We sell to the people who build packaging lines, and they keep asking for a floor-standing palletizing robot arm to put into their own cells. It has to carry 180 kg at the tool face, tool included, out to 3,200 mm from its centre, and keep the load level all the way. It must cover the full circle round itself. For pace we need 105°/s round the base, 95°/s at the arm's joints and 300°/s at the tool, and it should come back to the same spot within ±0.5 mm. Plan for 400 a year, running round the clock in dusty halls with the odd splash.

Builders fit their own tools, so the tool face is ISO 9409-1-160-6-M10. The first customers stack plastic pails, 300 mm across under the collar, so we supply a gripper for those as well. Air comes at 6 bar, and a separate cabinet feeds the robot from 400 V three-phase. With the gripper on it must stay under 1,500 kg, and a fork truck has to be able to set it down. When it works ahead and to the sides, nothing at the back may swing further than 1 m from its centre, because that's where the fence goes. Nothing may drop if the power or the air fails. If the control fails, the base and the arm must still stop at the ends of their travel, at full speed and load, with only cheap parts spoilt.

Price it for the middle of the market: our buyers compare quotes, but a stopped line costs them more than the robot does. We're a foundry and machine shop. We have no furnace for heat-treating castings and we can't grind gear teeth, so work round both.

## Design

**What full stretch asks of the joints**

The flange load is 180 kg, or 1,770 N. I stand the shoulder 350 mm ahead of the turning axis and put the flange 250 mm ahead of the wrist. That leaves 2,600 mm for two links, 1,250 and 1,350 mm, near enough equal for the arm to fold.

If the tool stays level, the wrist only translates. The payload then loads the shoulder with 1,770 N × 2.6 m = 4.6 kNm and the elbow with 1,770 N × 1.35 m = 2.4 kNm. With the arm's own weight I estimate 8.9 and 3.5 kNm. Each kilogram at the wrist costs the shoulder another 25 Nm.

**Keeping the load level without a motor**

A gantry would need a span of more than 6 m to cover this circle. An arm with a powered levelling joint is possible, but the flange's offset alone needs 1,770 N × 0.25 m = 0.44 kNm there, more than the 0.36 kNm that the tool's drive gives continuously. It would need a bigger drive, with its own brake and cables, at the worst place.

Two parallelograms do it instead. One rod runs from the column to a bell crank at the elbow, the other from the crank to the wrist. Their short legs are 500 and 460 mm, set at 23° below and 38° above level. Within the working range neither parallelogram comes nearer than 19° to its dead centre, where the shorter leg still has a lever of 150 mm. The payload puts 0.44 / 0.15 = 3 kN into the upper rod.

The elbow's motor and reducer could also sit low on the link arm and work through a rod. That would take 71 kg × 9.81 × 1.25 m = 0.9 kNm off the shoulder, but the elbow turns through 180°, and a driving rod has no lever at two points 180° apart. So the drive sits in the elbow.

**Springs for half the weight**

The main motors give 22 Nm. Through 256:1 at 80% efficiency that is 4.5 kNm at the shoulder, half of what it must hold. A counterweight giving 5 kNm would weigh 510 kg even at a full metre behind the shoulder, and would take the robot to about 1.6 t. A gas spring is compact, but it loses force as it leaks.

I use three nested coil springs in a drum beside the column, pulling a rod pinned to the link arm. Together they have about 94 N/mm. With the arm level they are compressed by about 360 mm, which gives 34 kN at a lever of 145 mm, or 4.9 kNm. The motor holds the other 4.0 kNm, 89% of its rating. The smallest section in the pull is the M20 piston screw: 34 kN / 245 mm² = 139 MPa, easy for class 10.9 under a steady pull. But the pull changes with every swing, so the screw needs a preload against fatigue, to be worked out with what the aluminium piston bears under its washer.

**Four drives**

Each driven joint has a bought cycloidal reducer whose angular-contact bearings also carry the link, so no separate bearings are needed there.

- Base: 48:1 behind a 24/104 spur pair, 208:1 in all. At full reach I estimate 2,900 kg m². Reaching 105°/s in 0.7 s takes 7.6 kNm, against a peak of 9.
- Shoulder: about 2,200 kg m² takes 5 kNm to accelerate, plus 4 to hold, against a peak of 12.
- Elbow: 219:1 gives 3.9 kNm rated against 3.5 to hold.
- Tool: 31:1 behind a 28/68 pair gives 0.36 kNm rated and 1 kNm peak.

The fastest motor is the shoulder's: 95 × 256 / 6 = 4,050 rpm, under its limit of 4,500.

The spur pairs move the motors off centre and leave the base and tool axes hollow. They also suit teeth that aren't ground after hardening, because they run ahead of the reducer. About 0.2 mm of backlash at the column gear's 130 mm radius, divided by 48, is 0.1 mm at full reach.

**Full circle, with an end to it**

A fixed stop would allow only about 345°, since dog and stop, each 40 mm thick, meet on a 310 mm radius. So the dog pushes a trailing stop that slides 13° either way before it meets a buffer, and the base turns ±185°.

The end stops of base, shoulder and elbow are nylon buffers, crushed once and then replaced. The base brings ½ × 2,900 × 1.83² = 4.9 kJ, and its buffer takes about 5.2. An elbow buffer can reach 64 kN at a radius of 176 mm. Over the lower parallelogram's smallest lever of 195 mm, that puts 58 kN into its rod. The 35 × 8 mm steel tube buckles at 89 kN.

**Iron below, aluminium above**

At 400 a year, cored sand castings suit our foundry. They make the hollow links, motor seats and cable rooms in one piece each, where weldments would need many fitted plates. The patterns ask for draft, core openings and machining stock on the faces.

Base and column are ductile iron, as their weight loads neither arm joint. The link arm is A356 with mainly 16 mm walls, about 76 kg. In iron it would be near 200 kg, which adds about 0.7 kNm and takes the shoulder motor past its rating. Forearm, wrist housing and bell crank are A356 too; of the arm's castings, only the elbow's gear housing is iron. The aluminium castings go out for T6 heat treatment before milling.

Gears are hobbed from 16MnCr5, case hardened and ground in the bore. Pins are turned from 42CrMo4. Brackets and gripper plates are cut from sheet and plate. The ABS skirt is vacuum formed in two halves, which slide out sideways from under the column.

**Cables through turning joints**

The trunk rises through the base axis inside an acetal liner. Between its clamps 740 mm hang loose, so ±185° twists it by 250° per metre. In conduit and sleeve, the cables cross shoulder and elbow in open loops. At the tool, a rotary union with a slip ring passes air and signals down the hollow axis.

**Holding a pail by its collar**

Squeezing the wall would make the grip depend on friction. Instead, two curved shoes go under the collar and carry the weight, while the bought 350 N pneumatic gripper only keeps them there. Padded toes steady the wall and adjust to its taper. Check valves hold the jaws if the air fails, and a pressure switch reports it.

**Building and servicing it**

The column, with its reducer, is lowered onto the base and bolted from below. Shoulder drive and link arm follow, then the forearm with its elbow drive and crank, the wrist and the rods. The drum is closed in a press and hung on its trunnions. Gripper, connection box, column cover and fork pockets come last. Oil plugs, zeroing gauges and the arm's buffers are reached from outside. The base's buffers lie inside the skirt, under a screwed steel cover, with 43 mm between that cover and the column's rim; changing them there is to be tried. Changing the base reducer means lifting the robot off its anchors.

**Check against the brief**

- 180 kg at 3,200 mm: not shown, with the arm straight and the flange 450 mm above the floor. Holding takes 4.0 of 4.5 kNm at the shoulder and 3.5 of 3.9 at the elbow, and heavier parts or softer springs could use up that tenth. Both are to be measured; a joint that falls short needs a larger motor. Motor heating in continuous work at that reach, and the reducers' bearings and the castings under that load, are to be tested.
- Level load: met, by the rods.
- Full circle: met, 370°.
- Speeds: met on motor speed; acceleration under load to be tested.
- ±0.5 mm: to be tested.
- Round-the-clock duty: missed by the springs, with the rest to be tested. The springs reach 700 to 780 MPa and have no fatigue margin if every cycle uses the arm's whole range. Before release they need thicker wire and more coils, for the same pull at less stress; the sizes are to be worked out, and the drum will grow heavier and may reach further back.
- Dust and splashes: to be tested. Joints and box are sealed, and the column's table drains.
- Tool face, 400 V and 6 bar: met.
- Pails: the shoes are cut to a 300 mm circle; grip to be tested.
- Under 1,500 kg: to be weighed. The budget is 1,215 kg with gripper, and the pieces may add up to about 1,290. If the springs' stress has to fall by 30%, they double their 50 kg, and with a longer drum that makes about 1,350.
- Fork truck: to be tested for balance on the tines. Two pockets take them, each with 145 × 80 mm clear beside its clamp bar and screw heads. The tines must spread to about 995 mm between centres.
- Rear swing under 1 m: to be checked on the longer drum. The present one swings about 820 mm at its end plate, which leaves 180 mm to grow into. The elbow, leaned right back, comes to about 800 mm.
- Power failure: met on brake torque, 54 Nm × 256 = 13.8 kNm at the shoulder against 8.9, even without springs, and 54 Nm × 219 = 11.8 kNm at the elbow against 3.5. The gripper's valve springs back to grip without current. Stopping a moving arm on the brakes alone is to be tested.
- Air failure: to be tested.
- Stopping at the ends: missed. With the drives cut off, base and shoulder are to be tested, as their buffers have next to no energy margin. At the shoulder's forward end the sinking load adds 4 kNm × 0.114 rad = 0.5 kJ, which the brake must take. Missed at the elbow if both arm joints swing the same way at full speed: the forearm then meets its buffer at 190°/s, with about four times the energy that the buffer is sized for. Missed at base, shoulder and elbow if the motor still pushes at its peak: at the base, 4.9 kJ plus 9 kNm × 0.19 rad makes 6.6 kJ, against 5.2. The stop circuit therefore cuts the drives and sets the brakes, and before release it needs a safety-rated monitor, separate from the control, that trips it early enough for base, shoulder and forearm to meet their buffers with energy to spare. The monitor's sensors and the braking distances are to be worked out, and it may cost pace near the ends. The model still has the present springs and drum, and lacks the monitor.
- Shop limits: met.
- Price: not costed. Bought parts need quotes and our castings a costing, to set against rival robots.

Other weak spots stay open. The column's outer cheek gives under the springs and loads the piston rod's front bush sideways, so the bush's edge pressure is to be worked out before release, and the cheek ribbed if that is too high. The large conduit bends tightly at shoulder and elbow; its loops must grow if they're under the maker's smallest radius. The column's inner trunnion boss is thick and hard to feed, so the first castings should be cut open there, and the boss cored or chilled if they're porous.

design.py (build123d, millimetres) builds the pieces and their assembly, and ends with product, the parts list, where each made piece names the folder of its shop programs. Its other words: bodies: what moves as one, the first standing still; joins: how the copies of a body hold; joints: a tree, each at 0 in the pose drawn; stops: copies that meet at the end of a range; loops: pins that close a linkage; couples: gears, screws, belts and cables; followers: pushed along until they touch; springs: their two ends; order: each copy with the way it comes from, and how far; show: about six seconds of the product at work; stands: false if it is held, hung or bolted down; mounted: what a wall, door or bench holds; pushed: stays until it is moved on; carries: the load of its use; yearly: how many are made in a year; spec: the ratings, loads, sizes and flows of such a product; drives: what moves each axis; tools: tool points with their payload; unit: two parts of one bought reducer or screw; harnesses: wires and cables with their ends, holds and runs, cut to length. Part 1 of 5:

FILE: design.py
"""Four-axis palletizing robot, 180 kg at 3200 mm, with a pail gripper."""
import math
from bisect import bisect
from collections import defaultdict, namedtuple
from functools import cache
from itertools import accumulate

from build123d import *


X, Y, Z = Vector(1, 0, 0), Vector(0, 1, 0), Vector(0, 0, 1)
ORIGIN = Vector(0, 0, 0)
CUT = Mode.SUBTRACT


def on(at, out, along=None):
    """A place whose z points out of a face."""
    return Plane(at, x_dir=along, z_dir=out).location


def swung(length, angle):
    """A step in the arm's plane, rising from level forward."""
    return Vector(0, length * math.cos(math.radians(angle)), length * math.sin(math.radians(angle)))


def point(frame, at):
    return (frame * Pos(Vector(at))).position


def way(frame, direction):
    return point(frame, direction) - frame.position


def bolt_circle(frame, d, count, z=0):
    return [point(frame, p.position + Z * z) for p in PolarLocations(d / 2, count, 180 / count).local_locations]


def buffer_seat(centre, radius, angle, side, length):
    """The foot of a buffer whose tip is met square at that angle, from that side."""
    out = swung(1, angle + 90 * side)
    return on(centre + swung(radius, angle) - out * length, out, swung(1, angle))


# ---- Axes
SHOULDER = Vector(0, 350, 750)
ARM_LENGTH = 1250
FOREARM_LENGTH = 1350
FLANGE = Vector(0, 250, -300)  # from the wrist pivot
ARM_LEAN, FOREARM_RISE = 10, 2
SHOULDER_RANGE, RISE_RANGE, OVERRUN = (-90 - ARM_LEAN, 40 - ARM_LEAN), (-105, 19), 0.5  # the buffers are met this far beyond the ranges
BEND_RANGE = (-19, 161)  # of the elbow, from straight
FRONT_LEG, UPPER_LEG = swung(500, -23), swung(460, 38)  # short sides of the two parallelograms
ARM_ROD_X, FOREARM_ROD_X = 255, 122

# ---- Fits and threads
STOCK, GATE_STUB, PLAY, PILOT_PLAY, TIGHT, LEAD_IN = 3, 7, 0.04, 0.16, 0.08, 1
LIP_SQUEEZE, SHIM = 0.8, 0.5  # shims are picked to set the bearings
DOWEL, DOWEL_HOLE = (10, 24), 14
DIAMOND_COLLAR, COLLAR_SEAT = (15, 2), (16, 2.2)  # the mating face shuts a diamond pin's collar into its seat
PITCH = {3: 0.5, 4: 0.7, 5: 0.8, 6: 1, 8: 1.25, 10: 1.5, 12: 1.75, 16: 2, 20: 2.5, 24: 3, 30: 3.5}
FINE_PITCH, ROD_END_PITCH = 1.5, 2

# ---- Drives
Reducer = namedtuple("Reducer", "d circle screws m pilot flange back front bore output out_circle out_screws out_m recess hollow input ratio kg")
REDUCER_1 = Reducer(500, 464, 16, 16, 420, 28, 70, 60, 392, 340, 290, 12, 16, 6, 84, 110, 48, 105)
REDUCER_2 = Reducer(395, 370, 24, 12, 340, 28, 66, 48, 316, 280, 240, 16, 16, 6, 0, 80, 256, 74)
REDUCER_3 = Reducer(330, 304, 16, 12, 272, 26, 70, 42, 252, 220, 185, 12, 16, 6, 0, 80, 219, 46)
REDUCER_4 = Reducer(222, 202, 12, 8, 180, 16, 45, 38, 166, 140, 122, 6, 8, 3, 42, 56, 31, 12)
Motor = namedtuple("Motor", "size length corners flange spigot spigot_height circle m shaft shaft_length key key_height end_screw end_depth cap cap_length rated peak brake amps kg")
MAIN_MOTOR = Motor(190, 250, 246, 16, 180, 4, 215, 12, 32, 58, 10, 8, 12, 28, 150, 100, 22, 65, 54, 15, 25)  # IEC 60072 FF215, DIN 332-2
COLUMN_MOTOR = MAIN_MOTOR._replace(length=335, kg=31)
WRIST_MOTOR = Motor(126, 220, 152, 12, 110, 3.5, 130, 8, 24, 40, 8, 7, 8, 19, 100, 90, 6, 18, 13, 4, 9)  # IEC 60072 FF130, DIN 332-2
MOTORS = {1: (COLUMN_MOTOR, "Column", 1), 2: (MAIN_MOTOR, "Main", 1), 3: (MAIN_MOTOR, "Main", 2), 4: (WRIST_MOTOR, "Wrist", 1)}  # by axis: sizes, name and copy
Gear = namedtuple("Gear", "module teeth width bore")
MAIN_PINION, WRIST_PINION = Gear(2.5, 24, 50, MAIN_MOTOR.shaft), Gear(2, 28, 34, WRIST_MOTOR.shaft)
COLUMN_GEAR, WRIST_GEAR = Gear(2.5, 104, 25, 100), Gear(2, 68, 14, 50)
GearHub = namedtuple("GearHub", "d rise web circle screws m")
COLUMN_GEAR_HUB, WRIST_GEAR_HUB = GearHub(150, 13, 15, 126, 6, 8), GearHub(82, 15, 8, 66, 6, 6)
BACKLASH, EFFICIENCY = 0.1, 0.8
MOTOR_GAP, PINION_HOLE, PILOT_DEPTH = 35, 72, 30
MOTOR_CORD, MOTOR_CORD_ROOM = 3, 2.4  # the O-ring lies in the corner of the seat, under the motor's plain spigot
MAIN_WASHER, WRIST_WASHER = (44, 9), (34, 6)
SEAT_1 = on((0, 0, 310), -Z, X)
SEAT_2 = on((56, 0, 0), X, Y)
SEAT_3 = on((100, 0, 0), X, Y)
SEAT_4 = on((0, FLANGE.Y, -236), -Z, X)
MOTOR_1 = on((-96, -128, 450), -Z, (0.8, -0.6, 0))
MOTOR_2 = on(SHOULDER + SEAT_2.position - X * (REDUCER_2.back + MOTOR_GAP), X, -Y)
MOTOR_3 = on(SEAT_3.position - X * (REDUCER_3.back + MOTOR_GAP), X, -Y)
MOTOR_4 = on((0, FLANGE.Y + 96, -136), -Z, -Y)
Tube = namedtuple("Tube", "d seat bore top length collar seal seal_width")
COLUMN_TUBE, WRIST_TUBE = Tube(80, 80, 70, 444, 226, 0, 100, 10), Tube(40, 42, 34, MOTOR_4.position.Z, 152, 3, 52, 7)
TUBE_SEAT, TUBE_TRACK = 22, 24  # lengths of the press seat and of the hardened seal track
PLUG_M, GAUGE_M = 12, 16

# ---- Cable clamps
Clamp = namedtuple("Clamp", "name kind bore width height length span m pad")
CONDUIT_CLAMP = Clamp("Conduit clamp", "conduit holder", 63.5, 96, 72, 30, 76, 8, 100)
TRUNK_CLAMP = Clamp("Trunk clamp", "tube clamp DIN 3015-1 size 5", 35, 71, 58, 30, 52, 6, 80)
LINE_CLAMP = Clamp("Line clamp", "tube clamp DIN 3015-1 size 4", 26.9, 59, 42, 30, 40, 6, 64)
# Between these two clamps 740 mm of cable hang loose and take the twist of axis 1; the upper one stands ahead of the motor, under the hood's sill
LOWER_TWIST_CLAMP, UPPER_TWIST_CLAMP = on((0, TRUNK_CLAMP.height / 2, 125), -Y, Z), on((-105, 64, 710), -Y, X)
LINER_BORE, LINER_COLLAR, LINER_SEAT, LINER_LENGTH = 60, (77, 5), 40, 237  # it hangs by its collar through the whole column tube
BRACKET_SHEET, BRACKET_BEND, BRACKET_WIDTH, BRACKET_FLANGE, BRACKET_SCREWS = 5, 8, 150, 46, [Vector(x, 60, 210) for x in (-62, 62)]

# ---- Base
FOUNDATION = 3  # the face that the feet stand on; the anchor studs are drawn only this far into it
BASE_D, BASE_FLANGE, FOOT, FOOT_D, ANCHOR_HEIGHT = 970, 35, 6, 84, 100
BASE_SEAT = SEAT_1.position.Z - REDUCER_1.front
BASE_ROOF, CONE_FOOT, CONE_TOP = 222, Vector(0, 398, BASE_FLANGE), Vector(0, 335, 205)
DUCT_FRONT, TIE_THICK, TIE_EDGE = -215, 16, 160  # a rib under the roof ties the cone across the duct's mouth, above the cables
ANCHORS = [Vector(440, 0, BASE_FLANGE - 2).rotate(Axis.Z, half + side * a) for half in (0, 180) for side in (1, -1) for a in (30, 42)]
BASE_PINS = [Vector(440, 0, BASE_FLANGE).rotate(Axis.Z, a) for a in (-20, 160)]
BASE_HOLDS = [Vector(450, 0, BASE_FLANGE).rotate(Axis.Z, a) for a in (-10, 10, 70, 110, 170, 190)]  # fixture holes
SKIRT_D, SKIRT_TOP_D, SKIRT_HOLE, SKIRT_BOTTOM, SKIRT_SEAT, SKIRT_WALL = 896, 814, 720, 135, 311, 3.6
SKIRT_POSTS = [Vector(380, 0, SKIRT_SEAT).rotate(Axis.Z, a) for a in (0, 48, 132, 180, 255, 285)]
SKIRT_COVER, SKIRT_COVER_SEAT, SKIRT_COVER_WALL = (-190, 190, 247, 301), SKIRT_WALL + 0.1, 3.1
SKIRT_COVER_SCREWS = [(a, z) for a in (-24.5, 24.5) for z in (260, 288)]
# Axis 1 brings 4.8 kJ into its trailing stop at full speed, load and reach. A buffer is crushed until it fills the groove,
# 61 mm at 64 to 114 kN, which takes 5.2 kJ. Like those of axes 2 and 3 it is then renewed
STOP = Vector(0, 310, 270)
STOP_SWING, STOP_SHOE, STOP_CRUSH, STOP_GROOVE, STOP_PAD_ARC = 13, 11, 11, 45, 46
STOP_FOOT, STOP_STEM, STOP_HEIGHT, STOP_DEPTH, STOP_COVER, STOP_PAD, STOP_BUFFER = 56, 40, 62, 25.5, 12, 108, (32, 25)
STOP_ENDS = [(STOP - Z * STOP_DEPTH).rotate(Axis.Z, side * STOP_GROOVE) for side in (-1, 1)]
STOP_SCREWS = [(STOP + Y * y).rotate(Axis.Z, side * a) for y in (-41, 41) for side in (-1, 1) for a in (6, 19, 42)]
DOG, DOG_SEAT, DOG_HEIGHT = SEAT_1.position - Y * STOP.Y, 48, 25
OIL_SUMP = (224, 2)  # leads the oil under the reducer to its drain
SUMP_FLOOR = BASE_SEAT - OIL_SUMP[1]
GAUGE_1 = Vector(266, 50, 378)
DRAIN_1, DRAIN_COCK = Vector(0, 100, BASE_ROOF + 1), on(CONE_FOOT + (CONE_TOP - CONE_FOOT) / 4, (CONE_TOP - CONE_FOOT).cross(X), X)
DRAIN_MOUTH = Vector(24, 0, 14)  # of the elbow

# ---- Connection box
BOX_LEFT, BOX_RIGHT, BOX_BOTTOM, BOX_TOP, BOX_BACK = -250, 270, 45, 240, -585
BOX_SEAT, GASKET, BOX_WALL, BOX_FLOOR, PANEL = -470, 3, 16, 10, 4
GASKET_FOAM, GASKET_SPACER, MEDIA_SPACER = 4.5, 16, 8
BOX_LAND, REBATE, REBATE_R, REBATE_FOAM = 10, 2, 14, 3  # the panel bears on the land and squeezes its gasket in the rebate
BOX_DRAFT, RATING_PLATE = 1.2, (344, 100, 1)
BOX_INSIDE = BOX_SEAT - GASKET - BOX_FLOOR
LID_SCREWS = [Vector(x, BOX_SEAT + 40, BOX_TOP) for x in (BOX_LEFT + 40, BOX_RIGHT - 40)]
BASE_WINDOW = (-200, 0, 75, 210)
GLAND, GLAND_M, GLAND_THREAD = on((-100, BOX_SEAT - GASKET, 142), Y, X), 63, 19
BOX_SCREWS = [(x, z) for x in (-218, 238) for z in (78, 207)]
BASE_EARTH = Vector(BOX_SCREWS[2][0], BOX_INSIDE, BOX_SCREWS[2][1])
MEDIA_PANEL, MEDIA_WINDOW = (-167, 177, BOX_BOTTOM, BOX_TOP), (-145, 155, 68, 217)
PANEL_SCREWS, MEDIA_SCREWS = ([(x, z) for x in row for z in (BOX_BOTTOM + 6, BOX_TOP - 6)] for row in ((-232, -184, 194, 252), (-150, 5, 160)))
MOTOR_SOCKET, AIR_INLET, EARTH_STUD, DATA_SOCKET, TOOL_SOCKET = (-208, 142), (-80, 120), (-42, 180), (206, 180), (212, 95)
BLANKS = [(32, 122), (104, 116)]
SOCKET_HOLES, BLANK_HOLES = (32, 130), (32, 83)  # EN 175301-801, sizes 24B and 10B
BOARD, BOARD_HOLES, BOARD_STANDOFF = (150, 100, 1.6), (140, 90), 8
BOARD_SEAT = on((105, BOX_INSIDE, 142), -Y, X)
EARTH_BAR, EARTH_BAR_SEAT, EARTH_BAR_SCREWS = (100, 9, 10), on((130, BOX_INSIDE, 76), -Y, X), [X * -44, X * 44]
RESOLVER_PLUGS, DATA_PLUG, DATA_NETS = [(-62, y) for y in (27, 9, -9, -27)], (54, 2), ["+24V", "GND", "BUS_A", "BUS_B"]


def resolver_nets(axis):
    return [*(f"{winding}{axis}_{pole}" for winding in ("EXC", "SIN", "COS") for pole in "PN"), f"TEMP{axis}", "GND", "SCREEN"]


# ---- Column
TABLE_D, TABLE_BOTTOM, TABLE_TOP = 810, 325, 362
HOOD_LEFT, HOOD_RIGHT, HOOD_BACK, HOOD_SILL, HOOD_KNEE, HOOD_FLOOR, HOOD_R, HOOD_WALL = -262, 50, -560, 745, 500, 350, 280, 10
HOOD_RIM, HOOD_SLOPE, CROWN = 20, 30, SHOULDER + (-80, -50, HOOD_R + 6)
HOOD_FRONT, HOOD_BROW, HOOD_CHIN, HOOD_OPENING = 228, (105, 55), -42, 410  # the front is drawn in, so that the folded forearm passes it
HOOD_DECK, HOOD_EYE = [(-250, -545), (45, -545), (45, -425)], on(SHOULDER + X * -190 + swung(HOOD_R - 8, 124), swung(1, 145))
GEAR_ROOF, TUBE_CORE = 422, 73
CHEEK_IN, CHEEK_OUT, CHEEK_TOP, CHEEK_FRONT = 416, 470, 767, -170
TRUNNION = Vector(236, -480, 690)
TRUNNION_D, TRUNNION_LENGTH, TRUNNION_CROSS = 50, 63.8, (CHEEK_OUT - CHEEK_IN) / 2
TRUNNION_SCREWS = [TRUNNION + side * (CHEEK_OUT - TRUNNION_CROSS - TRUNNION.X) + Z * 45 for side in (X, -X)]
# Axis 2 brings 3 kJ into a buffer, which is crushed by 29 mm at 81 to 136 kN
SHOULDER_BUFFER, SHOULDER_STOPS, BUFFER_STUD = (36, 72), [(207, -1), (253, 1)], (12, 16)
SHOULDER_SEATS = [buffer_seat(SHOULDER + X * 124, 255, *stop, SHOULDER_BUFFER[1]) for stop in SHOULDER_STOPS]
BUFFER_BLOCK = (SHOULDER_SEATS[0].position + SHOULDER_SEATS[1].position) / 2
ROD_POST, ROD_POST_WEB = SHOULDER + FRONT_LEG + X * 231, (192, 229)  # right of all that folds in with the forearm
SKIRT_ACCESS = Vector(380, 0, TABLE_TOP + 10).rotate(Axis.Z, 38)  # turned over each skirt screw in turn
COVER_LEFT, COVER_RIGHT, COVER_TOP, COVER_SHEET, COVER_APRON = -232, 38, 692, 1.5, (120, 160)
COVER_SCREWS = [Vector(x, HOOD_BACK, z) for x in (-220, 22) for z in (522, 676)]
POCKET, POCKET_WALL, POCKET_SCREW_SPAN, POCKET_SLOT = (200, 300, 100), 10, 140, (46, 190)
POCKET_CORNER, POCKET_BAR = 15, (280, 60, 15)  # EN 10210; the bar clamps the whole wall to its pad
FORK_POCKETS = [Pos(-390, 50, 590), Pos(CHEEK_OUT + POCKET[0] / 2, -280, 590) * Rot(0, 0, 180)]
POCKET_SCREWS = [Vector(POCKET[0] / 2, side * POCKET_SCREW_SPAN / 2, 0) for side in (-1, 1)]
CLAMP_FLOOR = 415
BAY_CLAMP = on((-95, -345, 595), -Y, Z)
LEFT_EXIT, RIGHT_EXIT = on((-200, -400, CLAMP_FLOOR), Z, X), on((8, -335, CLAMP_FLOOR), Z, X)
LEFT_CLAMP, RIGHT_CLAMP = on((-335, -20, CLAMP_FLOOR), Z, Y), on((335, -60, CLAMP_FLOOR), Z, Y)
TABLE_DRAINS = [Vector(x, y, TABLE_TOP + 10) for x, y in ((-330, 150), (-310, -190), (330, 150), (130, 330), (220, -290), (-60, -440))]
COLUMN_HOLDS = [Vector(HOOD_RIGHT, y, z) for y, z in ((-120, 520), (-120, 720), (0, 700), (54, 800), (0, 500))]  # fixture holes
SHOULDER_FEED = Vector(26, 482, 515)  # a pad for the riser of the shoulder
ROD_POST_HOLD = Vector(ROD_POST_WEB[1], 660, 500)
TOP_POSTS = [Vector(443, -516, CHEEK_TOP), Vector(-252, -548, HOOD_SILL)]  # the casting rests on these while it is milled
SIDE_POSTS = [Vector(-262, -500, 580), Vector(-270, -10, 755), Vector(-254, -150, 440)]
PLUG_1 = Vector(140, 90, 439)
PLUGS_2 = [MOTOR_2.position + Z * z for z in (-148, 148)]

# ---- Link arm: along it, left, right, rear, front, fullness
ARM_ROWS = [(10, 108, 322, -205, 198, 5), (150, 108, 352, -226, 178, 6), (330, 110, 395, -182, 136, 6), (530, 139, 410, -150, 120, 6),
            (810, 174, 396, -130, 110, 6), (1060, 198, 361, -136, 126, 6), (1410, 197, 270, -160, 160, 6)]
ARM_WALL, ARM_FLOOR, ARM_ROOM = 16, 24, (110, 1200)
ARM_UNDERSIDE = [(40, 128), (260, 60)]  # ahead of the hub's arch; the floor of the room follows it
ARM = Pos(SHOULDER) * Rot(ARM_LEAN, 0, 0)
HEAD_R, HEAD_RIGHT, HEAD_FACE, HEAD_FLOOR, HEAD_RECESS = 160, 316, 191, 228, 232
HUB_D, HUB_HOLE, HUB_OUT, HUB_FLOOR, HUB_ARCH = 430, 170, 150, 146, 272
HUB_FACE = SEAT_2.position.X + REDUCER_2.front - REDUCER_2.recess
GUSSET, GUSSET_TOE = (138, 186), -70  # carries the arm's front wall down onto the hub, between its screws and the gauge
STOP_LUGS = [(angle - ARM_LEAN - end + side * OVERRUN, side) for (angle, side), end in zip(SHOULDER_STOPS, SHOULDER_RANGE[::-1])]
SPRING_PIN = X * TRUNNION.X + swung(180, 158)
SPRING_PIN_D, SPRING_PIN_HEAD, SPRING_PIN_LENGTH, EYE_SLOT = 30, 300, 138, 64
SPRING_PIN_NECK, SPRING_PIN_SHOULDER, EAR_FACE = 45, 37, SPRING_PIN - X * (EYE_SLOT / 2 + 1)
PIN_FLOOR = SPRING_PIN + X * (SPRING_PIN_HEAD - SPRING_PIN.X - SPRING_PIN_LENGTH - 1)
CAP_D, CAP_BORE, CAP_SEAT, CAP_HEIGHT, CAP_CIRCLE = 150, 110, 326, 26, 130
ARM_CLAMPS = [on((412, 0, 290), X, Z), on((394, 0, 1076), X, Z) * Rot(0, -14, 0)]  # the upper one leads the conduit outward
ARM_POSTS = [Vector(HUB_FACE, y, 0) for y in (-180, 180)]  # the casting rests on these while it is milled
ARM_GATE = Vector(HUB_FACE, 0, -122)
LUG_HOLDS = [X * (HUB_OUT - 3) + swung(262, angle + 7 * side) for angle, side in STOP_LUGS]  # fixture holes
ARM_VENTS = [Z * z for z in (450, 760, 920)]  # core vents and fixture holes
ARM_PLUG = Vector(330, -130, 1056)
# While a shoulder buffer is crushed, channels (floor, from, to) take the arm rod and a hollow takes its post
ROD_CHANNEL_WIDTH, ROD_CHANNELS = 44, [(151, 40, 310), (124, 1040, ARM_LENGTH + HEAD_R)]
POST_HOLLOW, POST_HOLLOW_FLOOR = on((228, 98, 466), Y, X), (84, 70)
GAUGE_2 = X * (HUB_OUT - 4) + swung(212, STOP_LUGS[1][0] + 13)  # in the front lug
NOTCH_2 = point(ARM, (SEAT_2.position.X, GAUGE_2.Y, GAUGE_2.Z))

# ---- Counterbalance, along y from its trunnions
DRUM_PLATE = [(0, 170, 30), (-170, 94, 12), (-170, -94, 12), (0, -170, 30), (170, -94, 12), (170, 94, 12)]
DRUM_D, DRUM_WALL, DRUM_BACK, DRUM_FRAME, DRUM_FRONT, DRUM_RECESS, DRUM_SIDE = 300, 4, -212, 35, 405, 5, 168
END_CAP, FRONT_PLATE, END_SCREW_SQUARE = 8, 30, 172
TIE_RODS = [(x, z) for x in (-152, 152) for z in (-82, 82)]
BREATHER = Vector(0, -DRUM_D / 2, 320).rotate(Axis.Z, -12)  # on the barrel
PISTON_ROD_D, PISTON_ROD_LENGTH, PISTON_D, PISTON_BACK, PISTON_PLATE, PISTON_RECESS = 40, 670, 272, -176, 22, 25
GUIDE_D, GUIDE_BORE, GUIDE_ENDS, GUIDE_COLLAR, GUIDE_BUSH, WIPER = 55, 42, (-225, 45), (66, 6), (44, 40), (48, 6)  # from the front plate's recess
ROD_PLAY, ROD_LEAD_IN = 0.05, (0.45, 3)  # the rod is ground to f7, for the bushes close to 40 H9 in their bores
SEAT_SCREWS = [X * -48, X * 48]
Spring = namedtuple("Spring", "outer wire coils free step spigot hand")
OUTER_SPRING = Spring(PISTON_D, 26, 6.5, 656, 0, 18, "right")
MIDDLE_SPRING = Spring(208, 20, 8.5, 632, OUTER_SPRING.spigot, 14, "left")
INNER_SPRING = Spring(156, 15, 10.5, 600, MIDDLE_SPRING.step + MIDDLE_SPRING.spigot, 12, "right")
# With the link arm level the springs give 34 kN and 5 kNm, at 700 to 780 MPa in peened and preset 51CrV4
SPRINGS = {"Inner spring": INNER_SPRING, "Middle spring": MIDDLE_SPRING, "Outer spring": OUTER_SPRING}
RodEnd = namedtuple("RodEnd", "bore ball width head head_width length m")
ROD_END, TRUNNION_BEARING = RodEnd(25, 42, 31, 60, 22, 94, 24), RodEnd(30, 41, 22, 47, 18, 0, 0)  # ISO 12240-4 series K, ISO 12240-1 series E
Bearing = namedtuple("Bearing", "bore d width")
EYE_BEARING = Bearing(SPRING_PIN_D, 62, 25)
EYE_D, EYE_THICK, EYE_NECK, EYE_THREAD, CIRCLIP = 92, 40, 44, 39, (65, 2)  # DIN 472
EYE_SPACER = SPRING_PIN.X - EYE_BEARING.width / 2 - EAR_FACE.X

# ---- Elbow and forearm: along it, bottom, top, left, right, fullness
FOREARM_BACK = -205
FOREARM_ROWS = [(FOREARM_BACK - STOCK, -283, 182, -94, 94, 6), (0, -275, 182, -95, 95, 6), (120, -255, 156, -93, 93, 6), (340, -196, 60, -87, 87, 5),
                (650, -135, 60, -72, 72, 4), (1000, -94, 62, -59, 59, 4), (FOREARM_LENGTH + 64, -64, 64, -56, 56, 4)]  # its back falls away to pass under the conduit
FOREARM_WALL, FOREARM_ROOM, NOSE_R, NOSE_HALF, NOSE_CORE = 8, (-189, 1295), 64, 60, 66
ROOT_D, MOTOR_OPENING, RING_WALL = 348, 264, 14
RING_TAPER, RING_TAPER_D = Vector(84, 45, -25), 460  # inside, the right wall thickens from this circle to the ring, most ahead and below
ROOT_COVER, ROOT_COVER_Z, ROOT_SCREW_SEAT, ROOT_DOMES, ROOT_WINDOW = (186, 480, 8), -42, 6, (-156, 0, 156), (126, 396)
ROOT_SCREWS = [Vector(side * x, FOREARM_BACK, z) for side in (-1, 1) for x, z in ((68, -235), (76, -195), (76, -45), (76, 115), (64, 158))]
FOREARM_HOLDS = [Vector(0, y, z) for y, z in ((-130, -200), (210, 40), (420, -120), (1140, 0))]  # drain and fixture holes
RING_WEB = SEAT_3.position - X * (RING_WALL + STOCK)  # the ring is cast shut, so that a riser in its middle feeds it
CUP_D, CUP_FLANGE, CUP_FLOOR = 292, 22, 18
PLUGS_3 = [MOTOR_3.position + Z * z for z in (-116, 116)]
ELBOW_CLAMP = on(X * -98 + swung(180, 155), -X, swung(1, 65))
FOREARM_CLAMPS = [on((-98, 260, -100), -X, swung(1, 15)), on((-84, 640, -38), -X, swung(1, 5)), on((-98, 1090, 0), -X, Y)]
CRANK_BEARING, WRIST_BEARING = Bearing(220, 260, 20), Bearing(50, 80, 20)
CRANK_LEFT, CRANK_WEB, CRANK_RIGHT, CRANK_HUB, CRANK_ROUND, PIN_BOSS = 146, 176, 190, 304, 10, 84
CRANK_WINDOW = [(200, -16, 30), (440, -122, 40), (400, 110, 40), (200, 62, 30)]
# The conduit crosses the elbow ahead of the link arm's head, on a bridge that the bell crank holds level
BRIDGE_SEAT, BRIDGE_THICK, BRIDGE_SCREWS = on(Y * 308, -Y, X), 10, [Vector(160, 160), Vector(160, 230)]
BRIDGE = [(270, 214, 14), (240, 114, 14), (142, 142, 10), (138, 215, 20), (-100, 215, 20), (-100, 131, 12), (-136, 114, 12), (-186, 216, 30), (-110, 250, 80), (175, 250, 150)]
BRIDGE_CLAMPS = [Pos(236, 168, BRIDGE_THICK) * Rot(0, 0, -18), Pos(-140, 172, BRIDGE_THICK) * Rot(0, 0, 25)]
CRANK_BEARINGS = (CRANK_LEFT + 1, HEAD_FACE - SHIM - CRANK_BEARING.width)
HOUSING_D, HOUSING_LEFT, HOUSING_RIGHT, HOUSING_SEAT, HOUSING_SCREW_SEAT = 370, 102, 139, SEAT_3.position.X + REDUCER_3.flange, 5
SHROUD_BORE, SHROUD_ENDS, SIGHT_HOLE, SIGHT_HOLE_X = 326, (155, 280), 16, 149
# The gear housing turns with the forearm, and the ends of its shroud meet buffers on the bell crank, which stays level. One takes 0.8 kJ in 17 mm
# at 36 to 64 kN, more than the drive's peak; crank, pins, arm rod and the column's post are sized for the 58 kN that this puts into the rod
ELBOW_BUFFER, ELBOW_STOP_RADIUS = (24, 40), 176
ELBOW_SEATS = [buffer_seat(X * 160, ELBOW_STOP_RADIUS, end + rise - side * OVERRUN, side, ELBOW_BUFFER[1]) for end, rise, side in zip(SHROUD_ENDS, RISE_RANGE, (1, -1))]
# The housing's horn is the fold stop: it meets a like buffer on a lug of the link arm, whatever the shoulder's angle, with 9 to 16 kNm
FOLD_STOP, FOLD_RADIUS, FOLD_STOP_LEFT = BEND_RANGE[1] + OVERRUN - 180, 250, 109
FOLD_SEAT = buffer_seat(Vector((FOLD_STOP_LEFT + HOUSING_RIGHT) / 2, 0, ARM_LENGTH), FOLD_RADIUS, 270, 1, ELBOW_BUFFER[1])
FOLD_LUG = (90, 36, 26)  # behind, below and above the buffer's foot
PIN_M, PIN_THREAD, PIN_HEX = 24, 30, 50
ROD_PIN_HEX, PIN_SPIGOT, PIN_COLLAR = 60, (32, 16), ARM_ROD_X - ROD_END.width / 2 - ROD_POST.X
PIN_DEPTH = PIN_SPIGOT[1] + PIN_THREAD
FRONT_PIN, UPPER_PIN = on(FRONT_LEG + X * ROD_POST.X, X), on(UPPER_LEG + X * CRANK_LEFT, -X)
Rod = namedtuple("Rod", "d wall centres")
ARM_ROD, FOREARM_ROD, ROD_SETBACK, ROD_THREAD = Rod(35, 8, ARM_LENGTH), Rod(32, 6, FOREARM_LENGTH), 60, 44

# ---- Wrist
FORK_IN, FORK_OUT, FORK_R, POT_D, POT_ROOF = 64, 92, 58, 228, -158
WRIST_BEARING_X, WRIST_SEAL, SHAFT_HEAD, SHAFT_CAP, SHAFT_SCREWS = 28, (60, 80, 8), (88, 8), (58, 8), (75, 6)
WRIST_CLAMP = on((-POT_D / 2, 135, -105), -X, Y)
LEVER_SEAT, LEVER_FOOT, LEVER_FLOOR, LEVER_BACK, LEVER_RISE = on(X * POT_D / 2 + swung(142, -39), X, swung(1, -39)), (134, 100), 35, 180, 56
LEVER_SCREWS, LEVER_DOWELS = [Vector(u, v) for u in (-44, 44) for v in (-27, 27)], [X * -50, X * 50]
POT_HOLDS = [Vector(0, FLANGE.Y, MOTOR_4.position.Z + 2) + Vector(REDUCER_4.circle / 2, 0).rotate(Axis.Z, a) for a in (0, 30, 150, 180)]
GAUGE_3, GAUGE_4 = Vector(-FORK_OUT, 0, -49), Vector(0, FLANGE.Y - REDUCER_4.circle / 2, MOTOR_4.position.Z)
PLUGS_4 = [Vector(x, FLANGE.Y - 50, MOTOR_4.position.Z) for x in (-36, 36)]
FLANGE_D, FLANGE_CIRCLE, FLANGE_BORE, FLANGE_BORE_DEPTH, FLANGE_DOWEL = 200, 160, 100, 8, Vector(80, 0, 0)  # ISO 9409-1-160-6-M10
FLANGE_THICK = SEAT_4.position.Z - REDUCER_4.front - FLANGE.Z
FLANGE_SUMP, DRAIN_4 = (88, 2), Vector(1 - FLANGE_D / 2, 0, 16)
UNION, UNION_D, UNION_HEIGHT, UNION_STAND, UNION_SCREWS = Pos(0, FLANGE.Y, WRIST_TUBE.top), 60, 112, 56, [X * -40, X * 40]
UNION_AIR, UNION_SOCKET, ROTOR_D, ROTOR_END = 72, 97, 36, 40
AIR_PIPE_D, AIR_BORE, AIR_PIPE_THREAD, AIR_PIPE_SOCKET, AIR_PIPE_CHAMFER = 10, 6, 10, 26, 0.8
AIR_PIPE_FLAT, AIR_RING, AIR_GROOVE, AIR_RING_Z = Vector(0, -4.4, 47), (AIR_PIPE_D, 2), (13.2, 2.8), 57  # in the union's rotor; the groove is to ISO 3601-2
ROTOR_SCREW = AIR_PIPE_FLAT - Y * 12
LEAD_WAY, LEAD_R, LEAD_D = X.rotate(Axis.Z, -60), 9.5, 4.5  # the rotor's lead runs down beside the air pipe and leaves this way

# ---- Pail gripper, from the tool face
PLATE_LEFT, PLATE_RIGHT, PLATE_DEPTH, PLATE_THICK, RING_DEPTH = -290, 190, 220, 20, 4
GRIPPER, JAW, JAW_X, JAW_STROKE = (290, 110, 40), (60, 110, 36), 195, 40
GRIPPER_SCREWS = [(x, y) for x in (-124, 124) for y in (-40, 40)]
JAW_Z = -PLATE_THICK - GRIPPER[2] / 2 - 1
# A finger, from the middle of its jaw: two cheeks with a shoe that goes under the pail's collar, and a padded toe that steadies the pail's wall.
# The nuts of the stay set the toe to the pail's taper, and the knuckle's screws then clamp it
FINGER_CHEEK = [(-30, 17, 4), (30, 17, 12), (72, -20, 16), (72, -52, 16), (27, -72, 20), (27, -228, 24), (-34, -228, 24), (-34, -112, 6), (-26, -100, 6), (-26, -26, 6), (-30, -18, 6)]
FINGER_THICK, FINGER_SCREWS, FINGER_SLOT = 10, (-16, 16), (-8, 8, -98, -26, 7)
TOE = [(72, -160, 15), (72, -192, 15), (44, -232, 60), (26, -319, 9), (6, -319, 9), (4, -252, 5), (-8, -252, 5), (-12, -304, 10), (-38, -304, 4), (-38, -180, 12),
       (18, -178, 30), (38, -160, 15)]
KNUCKLE, STAY_HEAD, STAY_FOOT, STAY_LENGTH, FINGER_BAR = Vector(-4, 0, -200), Vector(55, 0, -36), Vector(55, 0, -176), 190, 25
PAIL_D, SHOE_Z, SHOE_BACK, SHOE_SCREWS = 300, -119, 27, (-18, 14)
TOE_SEAT, TOE_PLATE, TOE_PAD, TOE_PAD_DROP = on((-38, 0, -215), -X, -Y), (JAW[1] + 8, 150, 5), (76, 56, 6), 44
TOE_SCREWS = [(side * (JAW[1] - FINGER_THICK) / 2, v) for side in (-1, 1) for v in (-55, 15)]
PAD_D, PAD_BORE, PAD_THICK, PAD_PLATE, PAD_TOP = 300, 200, 25, 5, -72
PAD_HOLDERS = [(-116, -76), (116, 76)]
SENSOR, SENSOR_SPAN, SENSOR_WINDOW = (50, 30, 32), 36, 18
STACK_SENSOR = Vector(-262, -88, 0)  # it looks down beside the left finger
PAIL_SENSOR = Y * 80  # on the pad plate, looking through the pad at the lid


# ======== Modelling features
def outline(plane, corners):
    """A polygon of (u, v) or (u, v, corner radius)."""
    with BuildSketch(plane) as sketch:
        points = [c[:2] for c in corners]
        clockwise = sum(a[0] * b[1] - a[1] * b[0] for a, b in zip(points, points[1:] + points[:1])) < 0
        Polygon(*(points[::-1] if clockwise else points), align=None)
        for u, v, *radius in corners:
            if radius and radius[0]:
                fillet(sketch.vertices().sort_by_distance((u, v, 0))[0], radius[0])
    return sketch.sketch


def oblong(u0, u1, v0, v1, r=0):
    return [(u0, v0, r), (u1, v0, r), (u1, v1, r), (u0, v1, r)]


def centred(w, h, r=0, at=(0, 0)):
    return oblong(at[0] - w / 2, at[0] + w / 2, at[1] - h / 2, at[1] + h / 2, r)


def grid(spans, at=(0, 0)):
    return [c[:2] for c in centred(*spans, at=at)]


def along_x(corners, x0, x1, mode=Mode.ADD, taper=0):
    extrude(outline(Plane.YZ.offset(x0), corners), x1 - x0, taper=taper, mode=mode)


def along_y(corners, y0, y1, mode=Mode.ADD, taper=0):
    extrude(outline(Plane.XZ.offset(-y0), corners), y0 - y1, taper=taper, mode=mode)


def along_z(corners, z0, z1, mode=Mode.ADD, taper=0):
    extrude(outline(Plane.XY.offset(z0), corners), z1 - z0, taper=taper, mode=mode)


def boss(at, out, d, height, mode=Mode.ADD, taper=0):
    plane, tip = Plane(at, z_dir=out), d / 2 - height * math.tan(math.radians(taper))
    add(Solid.make_cone(d / 2, tip, height, plane) if taper else Solid.make_cylinder(d / 2, height, plane), mode=mode)


def spun(profile, frame=Location(), mode=Mode.ADD):
    """A profile of (r, z) or (r, z, corner radius), revolved about the frame's z."""
    with BuildPart() as ring:
        revolve(outline(Plane.XZ, profile), Axis.Z)
    add(frame * ring.part, mode=mode)


def lever(a, ra, b, rb, x0, x1, taper=0):
    """A web along x that is tangent to two round ends."""
    turn = math.atan2(b.Z - a.Z, b.Y - a.Y)
    spread = math.acos((ra - rb) / math.hypot(b.Z - a.Z, b.Y - a.Y))
    rim = lambda c, r, angle: (c.Y + r * math.cos(turn + angle), c.Z + r * math.sin(turn + angle))
    with BuildSketch(Plane.YZ.offset(x0)) as sketch:
        with BuildLine():
            ThreePointArc(rim(a, ra, spread), rim(a, ra, math.pi), rim(a, ra, -spread))
            Line(rim(a, ra, -spread), rim(b, rb, -spread))
            ThreePointArc(rim(b, rb, -spread), rim(b, rb, 0), rim(b, rb, spread))
            Line(rim(b, rb, spread), rim(a, ra, spread))
        make_face()
    extrude(sketch.sketch, x1 - x0, dir=X, taper=taper)


def clamp_pad(frame, clamp, height):
    extrude(outline(Plane(frame), centred(clamp.length + 4, clamp.pad, 8)), -height, taper=-3)


def clamp_screws(frame, clamp, z=0):
    return [point(frame, (0, side * clamp.span / 2, z)) for side in (-1, 1)]


# Machined features. Each is cut from the piece in hand and noted for its programs.
Feature = namedtuple("Feature", "kind points out d depth more")
FEATURES = []


def feature(kind, points, out, d, depth, profile, **more):
    with BuildPart() as tool:
        spun([(0, profile[0][1]), *profile])
    add([on(p, out) * tool.part for p in points], mode=CUT)
    FEATURES.append(Feature(kind, [Vector(p) for p in points], out, d, depth, more))


def drill_point(d, depth):
    return [(d / 2, -depth), (0, -depth - 0.3 * d)]


def drilled(points, out, d, depth, above=0, jig=False):
    feature("drill", points, out, d, depth, [(d / 2, above), *drill_point(d, depth)], above=above, jig=jig)


def reamed(points, out, d, depth):
    feature("ream", points, out, d, depth, [(d / 2, 0), (d / 2, -depth), (d / 2 - 0.125, -depth), *drill_point(d - 0.25, depth + 2)])


def tapped(points, out, m, depth, pitch=None, hole=None, above=0):
    pitch = pitch or PITCH[m]
    core, hole = m - pitch, hole or depth + 3 * pitch
    feature("tap", points, out, m, depth, [(m / 2, above), (m / 2, -depth), (core / 2, -depth), *drill_point(core, hole)], pitch=pitch, hole=hole, above=above)


def bored(points, out, d, depth, inner=0, above=0, fit=False, deep=False):
    """A round recess; inner is the opening that is there already. A fit has a lead-in, unless it lies too deep for the chamfer mill."""
    lead_in = fit and not deep
    mouth = [(d / 2 + LEAD_IN, 0), (d / 2, -LEAD_IN)] if lead_in else [(d / 2, above)]
    feature("bore", points, out, d, depth, [*mouth, (d / 2, -depth), (0, -depth)], inner=inner, above=above, fit=fit, lead_in=lead_in)


def undercut(at, out, d, start, end, inner):
    """A groove or a back face, cut with a disc from inside a bore."""
    feature("undercut", [at], out, d, end, [(d / 2, -start), (d / 2, -end), (0, -end)], inner=inner, width=round(end - start, 2))


def faced(points, out, d, inner=0, above=STOCK + 1):
    bored(points, out, d, 0, inner, above)


def pocketed(frame, w, h, r, depth, above=0):
    extrude(outline(Plane(frame).offset(above), centred(w, h, r)), -depth - above, mode=CUT)
    FEATURES.append(Feature("pocket", [frame.position], way(frame, Z), 2 * r, depth, dict(w=w, h=h, along=way(frame, X), above=above)))


def skimmed(frame, w, h, above=STOCK + 1):
    """An open face, milled right across."""
    extrude(outline(Plane(frame), centred(w, h)), above, mode=CUT)
    FEATURES.append(Feature("skim", [frame.position], way(frame, Z), 0, 0, dict(w=w, h=h, along=way(frame, X), above=above)))


def arc_slot(radius, half_angle, width):
    """A slot about the origin, with its middle on +y."""
    with BuildSketch(mode=Mode.PRIVATE) as slot:
        with BuildLine() as line:
            CenterArc((0, 0), radius, 90 - half_angle, 2 * half_angle)
        SlotArc(line.edge(), width)
    return slot.sketch


def sector(radius, start, end, width):
    """Part of a ring about the origin, between two angles from +y."""
    with BuildSketch(mode=Mode.PRIVATE) as part:
        Circle(radius + width / 2)
        Circle(radius - width / 2, mode=CUT)
        Polygon((0, 0), *(tuple((Y * 2 * radius).rotate(Axis.Z, a))[:2] for a in (start, end)), align=None, mode=Mode.INTERSECT)
    return part.sketch


def grooved(middle, half_angle, width, depth):
    extrude(Pos(0, 0, middle.Z) * arc_slot(middle.Y, half_angle, width), depth, dir=-Z, mode=CUT)
    FEATURES.append(Feature("groove", [middle], Z, width, depth, dict(half_angle=half_angle)))


def profiled(sketch, depth):
    """The outside of a foot on z = 0, milled from below."""
    extrude(sketch, 200, dir=Z, mode=Mode.INTERSECT)
    FEATURES.append(Feature("profile", [ORIGIN], -Z, 0, depth, dict(wire=sketch.face().outer_wire())))


def squared(end, width, height):
    """The end toward -y, cut with the side of a mill from both flanks."""
    along_y(centred(width + 2, height, at=(0, end.Z)), end.Y, end.Y - STOCK - 1, CUT)
    FEATURES.extend(Feature("edge", [end + side * width / 2 + Z * k * height / 2 for k in (-1, 1)], side, 0, width / 2 + 1, {}) for side in (X, -X))


def turned(profile):
    """A turned body of (r, z) or (r, z, chamfer)."""
    points = []
    for before, (r, z, *edge), after in zip(profile[-1:] + profile, profile, profile[1:] + profile[:1]):
        for other in (before, after) if edge else ():
            share = edge[0] / math.hypot(other[0] - r, other[1] - z)
            points.append((r + (other[0] - r) * share, z + (other[1] - z) * share))
        points += [] if edge else [(r, z)]
    spun(points)
    FEATURES.append(Feature("turn", [], Z, 0, 0, dict(profile=points)))


def cut_out(corners, thick, holes=(), windows=()):
    """A flat blank on z = 0 with round holes (x, y, d) and windows."""
    with BuildSketch() as flat:
        Circle(corners / 2) if isinstance(corners, int) else add(corners if isinstance(corners, Sketch) else outline(Plane.XY, corners))
        for x, y, d in holes:
            with Locations((x, y)):
                Circle(d / 2, mode=CUT)
        for window in windows:
            add(window if isinstance(window, Sketch) else outline(Plane.XY, window), mode=CUT)
    extrude(flat.sketch, thick)
    FEATURES.append(Feature("flat", [], Z, 0, thick, dict(face=flat.face())))


def finished(builder):
    piece = builder.part
    piece.features = FEATURES.copy()
    FEATURES.clear()
    return piece


def clearance(m):
    return {3: 3.4, 4: 4.5, 5: 5.5, 6: 6.6, 8: 9, 10: 11, 12: 13.5, 16: 17.5, 20: 22, 24: 25}[m]


def spigot_depth(motor):
    return motor.spigot_height + MOTOR_CORD_ROOM


def dowel_spot(frame, reducer, rise=0):
    """Where a dowel clocks the reducer's output, between two of its screws."""
    return point(frame, (reducer.out_circle / 2, 0, reducer.front + rise))


def motor_seat(frame, motor, wall):
    out, depth = way(frame, -Z), spigot_depth(motor)
    bored([frame.position], out, motor.spigot, depth, fit=True)
    bored([point(frame, Z * depth)], out, PINION_HOLE, wall - depth)
    tapped(bolt_circle(frame, motor.circle, 4), out, motor.m, 11 + motor.m / 2, hole=9 + motor.m)  # blind, for the oil lies behind them


def oil_holes(points, out, wall):
    tapped(points, out, PLUG_M, 13 if wall > 16 else wall + 3, FINE_PITCH, max(wall, 20))


def gauge_hole(at, out, wall):
    tapped([at], out, GAUGE_M, 15, FINE_PITCH, wall)


def buffer_holes(seats):
    for seat in seats:
        tapped([seat.position], way(seat, Z), BUFFER_STUD[0], BUFFER_STUD[1] + 4)


def pin_seat(frame):
    """A rod pin's fitted spigot takes its shear, and the thread behind it only draws the collar down."""
    bored([frame.position], way(frame, Z), *PIN_SPIGOT, fit=True)
    tapped([point(frame, Z * -PIN_SPIGOT[1])], way(frame, Z), PIN_M, PIN_THREAD + 10)


# Lofted links
def section(x, y0, y1, z0, z1, n, slope):
    """A full oval across x, whose halves lean in from the parting at z = 0."""
    y, half, edges = (y0 + y1) / 2, (y1 - y0) / 2, []
    for high in (z1, z0):
        lean = min(slope * abs(high), 0.6 * half)
        turns = [k * math.pi / 400 for k in range(401)]
        rise = [abs(math.sin(t)) ** (2 / n) if 0 < k < 400 else 0 for k, t in enumerate(turns)]
        fine = [Vector(x, y + (half - lean * r) * math.copysign(abs(math.cos(t)) ** (2 / n), math.cos(t)), high * r) for t, r in zip(turns, rise)]
        run = [0, *accumulate((b - a).length for a, b in zip(fine, fine[1:]))]
        spots = [(bisect(run, s := run[-1] * k / 16) - 1, s) for k in range(1, 16)]
        points = [fine[0], *(fine[i] + (fine[i + 1] - fine[i]) * ((s - run[i]) / (run[i + 1] - run[i])) for i, s in spots), fine[-1]]
        ways = [Vector(0, -lean, sign * high).normalized() * (run[-1] / 16) for sign in (1, -1)]
        edges.append(Edge.make_spline(points, ways, parameters=list(range(17)), scale=False))
    return Wire(edges)


def even(rows, count=30):
    """Rows at even steps on curves through the given ones."""
    steps = [math.hypot(b[0] - a[0], max(abs(v - u) for u, v in zip(a[1:5], b[1:5]))) for a, b in zip(rows, rows[1:])]
    rates = [[(v - u) / h for u, v in zip(a, b)] for a, b, h in zip(rows, rows[1:], steps)]
    slopes = [rates[0], *([2 * p * q / (p + q) if p * q > 0 else 0 for p, q in zip(a, b)] for a, b in zip(rates, rates[1:])), rates[-1]]
    out = []
    for i in range(count):
        s, k = i * sum(steps) / (count - 1), 0
        while k < len(steps) - 1 and s > steps[k]:
            s, k = s - steps[k], k + 1
        t, h = s / steps[k], steps[k]
        out.append([(1 + 2 * t) * (1 - t) ** 2 * a + t * (1 - t) ** 2 * h * p + t * t * (3 - 2 * t) * b + t * t * (t - 1) * h * q
                    for a, b, p, q in zip(rows[k], rows[k + 1], slopes[k], slopes[k + 1])])
    return out


def lofted(rows, plane, count=36, draft=2):
    return Solid.make_loft([plane * section(*row, math.tan(math.radians(draft))) for row in even(rows, count)])


def room_rows(rows, wall, span):
    inside = [r for r in even(rows, 400) if span[0] <= r[0] <= span[1]]
    return [(x, y0 + wall, y1 - wall, z0 + wall, z1 - wall, n) for x, y0, y1, z0, z1, n in inside]


ROUND_END = [(math.sin(math.radians(a)), math.cos(math.radians(a))) for a in range(0, 85, 12)]
ARM_PLANE, FOREARM_PLANE = Plane(ORIGIN, x_dir=Z, z_dir=Y), Plane(ORIGIN, x_dir=Y, z_dir=X)


def arm_rows():
    _, left, right, _, _, n = ARM_ROWS[-1]
    return ARM_ROWS[:-1] + [(ARM_LENGTH + HEAD_R * s, left, HEAD_RIGHT + (right - HEAD_RIGHT) * s, -HEAD_R * c, HEAD_R * c, n) for s, c in ROUND_END]


def forearm_rows():
    *_, left, right, n = FOREARM_ROWS[-1]
    return FOREARM_ROWS[:-1] + [(FOREARM_LENGTH + NOSE_R * s, -NOSE_R * c, NOSE_R * c, left + 16 * s ** 6, right - 16 * s ** 6, n) for s, c in ROUND_END]

def gear_outline(gear, grow=0):
    """Involute teeth of 20 degrees, one of them on +x."""
    pitch = gear.module * gear.teeth / 2
    base, tip, root = pitch * math.cos(math.radians(20)), pitch + gear.module + grow, pitch - 1.25 * gear.module + grow
    involute = lambda r: math.tan(a := math.acos(min(base / r, 1))) - a
    half = lambda r: (math.pi * gear.module / 2 - BACKLASH + 2 * grow) / (2 * pitch) + involute(pitch) - involute(r)
    at = lambda r, a: (r * math.cos(a), r * math.sin(a))
    radii, step = [root + (tip - root) * k / 4 for k in range(5)], 2 * math.pi / gear.teeth
    edges = []
    for turn in (k * step for k in range(gear.teeth)):
        edges += [Edge.make_spline([Vector(at(r, turn - half(r))) for r in radii]), Edge.make_line(at(tip, turn - half(tip)), at(tip, turn + half(tip))),
                  Edge.make_spline([Vector(at(r, turn + half(r))) for r in radii[::-1]]), Edge.make_line(at(root, turn + half(root)), at(root, turn + step - half(root)))]
    return Face(Wire(edges))


# ======== Base
def arc_rib(half_angle, width, top, bottom):
    loft([Pos(0, 0, z) * arc_slot(STOP.Y, half_angle, width + (top - z) / 20) for z in (top, bottom)], ruled=True)


@cache
def base_outside():
    with BuildPart() as part:
        top = BASE_SEAT + REDUCER_1.recess + STOCK
        spun([(0, FOOT), (BASE_D / 2, FOOT), (BASE_D / 2 - 1.5, BASE_FLANGE, 6), (CONE_FOOT.Y, CONE_FOOT.Z, 12), (CONE_TOP.Y, CONE_TOP.Z, 40), (192, top, 10), (0, top)])
        with BuildPart(mode=Mode.PRIVATE) as duct:
            along_z(oblong(BOX_LEFT - 6, BOX_RIGHT + 6, BOX_SEAT - 30, -195, 16), FOOT, BOX_TOP, taper=1.5)
            along_z(oblong(-400, 400, BOX_SEAT - 60, BOX_SEAT), 0, 300, CUT)
        add(duct.part)
        for post in SKIRT_POSTS:
            boss(post + Z * STOCK, -Z, 22, post.Z - 20, taper=-2)
            rib = STOP.Z - 2 if post.Y > 1 else 236
            extrude(outline(Plane((post.X, post.Y, rib), x_dir=(post.X, post.Y, 0), z_dir=-Z), oblong(-90, 0, -6, 6)), rib - 76, taper=-2)
        boss((GAUGE_1.X, GAUGE_1.Y, 305), -Z, 22, 100, taper=-2)  # carries the zero notch
        arc_rib(STOP_PAD_ARC, STOP_PAD, STOP.Z + STOCK, 50)
        for at in ANCHORS:
            boss((at.X, at.Y, FOOT), -Z, FOOT_D, FOOT - FOUNDATION + STOCK, taper=10)
    return part.part


@cache
def base_casting():
    with BuildPart() as room:
        spun([(0, 0), (388, 0), (380, BASE_FLANGE), (323, 191, 30), (225, BASE_ROOF, 20), (0, BASE_ROOF)])
        along_z(oblong(BOX_LEFT + 14, BOX_RIGHT - 14, BOX_SEAT + 22, DUCT_FRONT, 12), 0, BASE_ROOF + 2)
        along_x([(DUCT_FRONT - 2, BASE_ROOF + 2), (DUCT_FRONT, TIE_EDGE, 6), (DUCT_FRONT + TIE_THICK, TIE_EDGE, 6), (DUCT_FRONT + TIE_THICK + 2, BASE_ROOF + 2)], -CONE_TOP.Y, CONE_TOP.Y, CUT)
        along_y(oblong(*BASE_WINDOW, 20), BOX_SEAT + 30, BOX_SEAT - 1)
        boss(Z * 200, Z, COLUMN_TUBE.d - 2, 70)
        arc_rib(STOP_PAD_ARC, STOP_PAD - 24, STOP.Z - 38, 70)
        for at in BRACKET_SCREWS:
            boss(at - Z * STOCK, Z, 22, 20, CUT, -5)
    with BuildPart() as part:
        add(base_outside())
        add(room.part, mode=CUT)
    return part.part


def make_base():
    with BuildPart() as part:
        add(base_casting())
        drilled(BASE_HOLDS, Z, 9, BASE_FLANGE, jig=True)
        drilled(ANCHORS, Z, clearance(24), 40, above=2, jig=True)
        faced([(at.X, at.Y, FOUNDATION) for at in ANCHORS], -Z, FOOT_D + 4, 24, GATE_STUB)
        faced(bolt_circle(SEAT_1, REDUCER_1.out_circle, REDUCER_1.out_screws, SEAT_1.position.Z - BASE_ROOF - 1) + [DRAIN_1], -Z, 30, above=2)
        oil_holes([DRAIN_1], -Z, 36)
        faced(BRACKET_SCREWS, -Z, 30)
        tapped(BRACKET_SCREWS, -Z, 8, 14)
        faced([Z * DRAIN_1.Z], -Z, COLUMN_TUBE.seal + 12, COLUMN_TUBE.d - 2, 2)
        bored([Z * DRAIN_1.Z], -Z, COLUMN_TUBE.seal, COLUMN_TUBE.seal_width + 1, COLUMN_TUBE.d - 2, fit=True)
        faced([Z * (BASE_SEAT + REDUCER_1.recess)], Z, 430, COLUMN_TUBE.d - 2)
        bored([Z * (BASE_SEAT + REDUCER_1.recess)], Z, REDUCER_1.output, REDUCER_1.recess, COLUMN_TUBE.d - 2, fit=True)
        bored([Z * BASE_SEAT], Z, *OIL_SUMP, COLUMN_TUBE.d - 2)
        bored([Z * SUMP_FLOOR], Z, COLUMN_TUBE.d + 6, 28, COLUMN_TUBE.d - 2)
        bored([dowel_spot(SEAT_1, REDUCER_1)], Z, *COLLAR_SEAT)
        reamed([dowel_spot(SEAT_1, REDUCER_1)], Z, DOWEL[0], DOWEL_HOLE)
        drilled(bolt_circle(SEAT_1, REDUCER_1.out_circle, REDUCER_1.out_screws, REDUCER_1.front), Z, clearance(REDUCER_1.out_m), 30)
        faced(ANCHORS, Z, 52, 24, above=3)
        reamed(BASE_PINS, Z, 20, 34)
        faced(SKIRT_POSTS, Z, 30)
        tapped(SKIRT_POSTS, Z, 6, 16)
        grooved(STOP + Z * (STOCK + 1), STOP_PAD_ARC, STOP_PAD + 3, STOCK + 1)
        grooved(STOP, STOP_GROOVE, STOP_FOOT + 0.4, STOP_DEPTH)
        tapped(STOP_SCREWS, Z, 12, 22)
        reamed(STOP_ENDS, Z, DOWEL[0], DOWEL_HOLE)
        tapped([DRAIN_COCK.position], way(DRAIN_COCK, Z), 20, 22, FINE_PITCH)
        tapped(LID_SCREWS, Z, 5, 10)
        drilled([(GAUGE_1.X, GAUGE_1.Y, 305)], Z, 6, 1)
        tapped([(x, BOX_SEAT, z) for x, z in BOX_SCREWS], -Y, 8, 15, hole=24)
    return finished(part)


SKIRT_SLOPE = (SKIRT_D - SKIRT_TOP_D) / 2 / (SKIRT_SEAT - SKIRT_BOTTOM)


def skirt_radius(z, wall):
    return SKIRT_D / 2 - SKIRT_SLOPE * (z - SKIRT_BOTTOM) + wall * math.hypot(1, SKIRT_SLOPE)


def skirt_profile(wall, bottom=SKIRT_BOTTOM):
    return [(0, bottom), (skirt_radius(bottom, wall), bottom), (skirt_radius(SKIRT_SEAT + wall, wall), SKIRT_SEAT + wall, 10 + wall), (0, SKIRT_SEAT + wall)]


def skirt_cover_screws():
    return [Rot(0, 0, a) * on((0, -skirt_radius(z, SKIRT_COVER_SEAT), z), (0, -1, SKIRT_SLOPE)) for a, z in SKIRT_COVER_SCREWS]


SKIRT_NOTCH = (BOX_LEFT - 8, BOX_RIGHT + 8, BOX_TOP + 5)


def skirt_half(side):  # each half slides out sideways from under the column
    with BuildPart() as part:
        spun(skirt_profile(SKIRT_WALL))
        spun(skirt_profile(0), mode=CUT)
        boss(Z * SKIRT_SEAT, Z, SKIRT_HOLE, 10, CUT)
        along_z(oblong(*SKIRT_NOTCH[:2], -500, -250), 0, SKIRT_NOTCH[2], CUT)
        split(bisect_by=Plane(side * 0.5, z_dir=side))
        bored([p for p in SKIRT_POSTS if p.dot(side) > 0], -Z, 8, SKIRT_WALL + 0.5)
        for frame in skirt_cover_screws():
            if frame.position.dot(side) > 0:
                drilled([frame.position], way(frame, Z), 3.2, SKIRT_WALL + 1)
    return finished(part)


def make_left_skirt():
    return skirt_half(-X)


def make_right_skirt():
    return skirt_half(X)


def skirt_band(bottom, top, wall, mode=Mode.ADD):
    spun([(0, bottom), (skirt_radius(bottom, wall), bottom), (skirt_radius(top, wall), top), (0, top)], mode=mode)


def make_skirt_cover():
    with BuildPart() as part:
        skirt_band(*SKIRT_COVER[2:], SKIRT_COVER_SEAT + SKIRT_COVER_WALL)
        skirt_band(*SKIRT_COVER[2:], SKIRT_COVER_SEAT, CUT)
        along_y(oblong(*SKIRT_COVER), 0, -SKIRT_D, Mode.INTERSECT)
        for frame in skirt_cover_screws():
            drilled([point(frame, Z * SKIRT_COVER_WALL)], way(frame, Z), 5, SKIRT_COVER_WALL + 1)
    return finished(part)


def make_duct_lid():
    with BuildPart() as part:
        cut_out(oblong(BOX_LEFT, BOX_RIGHT, BOX_SEAT - GASKET, -330), 2, [(0, 0, SKIRT_TOP_D + 30), *((p.X, p.Y, clearance(5)) for p in LID_SCREWS)])
    return finished(part)


BRACKET_TOP, BRACKET_BOTTOM = BRACKET_SCREWS[0].Z, LOWER_TWIST_CLAMP.position.Z - TRUNK_CLAMP.length / 2 - 2


def make_twist_bracket():
    face, t = LOWER_TWIST_CLAMP.position.Y, BRACKET_SHEET
    with BuildPart() as part:
        along_x([(face, BRACKET_BOTTOM), (face, BRACKET_TOP, BRACKET_BEND + t), (face + BRACKET_FLANGE, BRACKET_TOP), (face + BRACKET_FLANGE, BRACKET_TOP - t),
                 (face + t, BRACKET_TOP - t, BRACKET_BEND), (face + t, BRACKET_BOTTOM)], -BRACKET_WIDTH / 2, BRACKET_WIDTH / 2)
        for at in BRACKET_SCREWS:
            boss(at, -Z, clearance(8), t, CUT)
        tapped(clamp_screws(LOWER_TWIST_CLAMP, TRUNK_CLAMP), -Y, TRUNK_CLAMP.m, t + 2)
    return finished(part)


def make_trailing_stop():
    with BuildPart() as part:
        thick = STOP_DEPTH - 0.3
        turned([(0, 0), (66, 0), (66, thick), (STOP_STEM / 2, thick), (STOP_STEM / 2, STOP_HEIGHT, 2), (0, STOP_HEIGHT)])
        profiled(Pos(0, -STOP.Y) * sector(STOP.Y, -STOP_SHOE, STOP_SHOE, STOP_FOOT), thick)
    return finished(part)


def make_stop_cover():
    with BuildPart() as part:
        cut_out(arc_slot(STOP.Y, STOP_PAD_ARC, STOP_PAD + 5), STOP_COVER, [(p.X, p.Y, clearance(12)) for p in STOP_SCREWS], [arc_slot(STOP.Y, STOP_SWING + STOP_CRUSH, STOP_STEM + 1)])
    return finished(part)


def make_stop_buffer():
    nose, end = STOP_SWING + STOP_SHOE, STOP_ENDS[1]
    with BuildSketch() as blank:
        add(sector(STOP.Y, nose, STOP_GROOVE + 10, STOP_BUFFER[0]))
        add(arc_slot(STOP.Y, STOP_GROOVE, STOP_FOOT), mode=Mode.INTERSECT)
        add(sector(STOP.Y, nose, nose + 1.5, STOP_FOOT))
        for side in (-1, 1):
            fillet(blank.vertices().sort_by_distance((Y * (STOP.Y + side * STOP_BUFFER[0] / 2)).rotate(Axis.Z, nose + 1.5))[0], 6)
    with BuildPart() as part:
        cut_out(blank.sketch, STOP_BUFFER[1])
        bored([(end.X, end.Y, STOP_BUFFER[1])], Z, DOWEL[0] + 0.5, STOP_BUFFER[1] + 0.5)
    return finished(part)


def make_stop_dog():
    with BuildPart() as part:
        r = (STOP_STEM + TIGHT) / 2
        turned([(0, -DOG_HEIGHT), (r, -DOG_HEIGHT, 2), (r, DOG_SEAT, 2), (0, DOG_SEAT)])
        tapped([Z * -DOG_HEIGHT], -Z, 12, 16)  # for a puller
    return finished(part)


def crush_buffer(d, length):
    with BuildPart() as part:
        turned([*stud(BUFFER_STUD[0], 0, -BUFFER_STUD[1])[::-1], (d / 2, 0), (d / 2, length, 2), (0, length)])
    return finished(part)


def make_shoulder_buffer():
    return crush_buffer(*SHOULDER_BUFFER)


def make_elbow_buffer():
    return crush_buffer(*ELBOW_BUFFER)
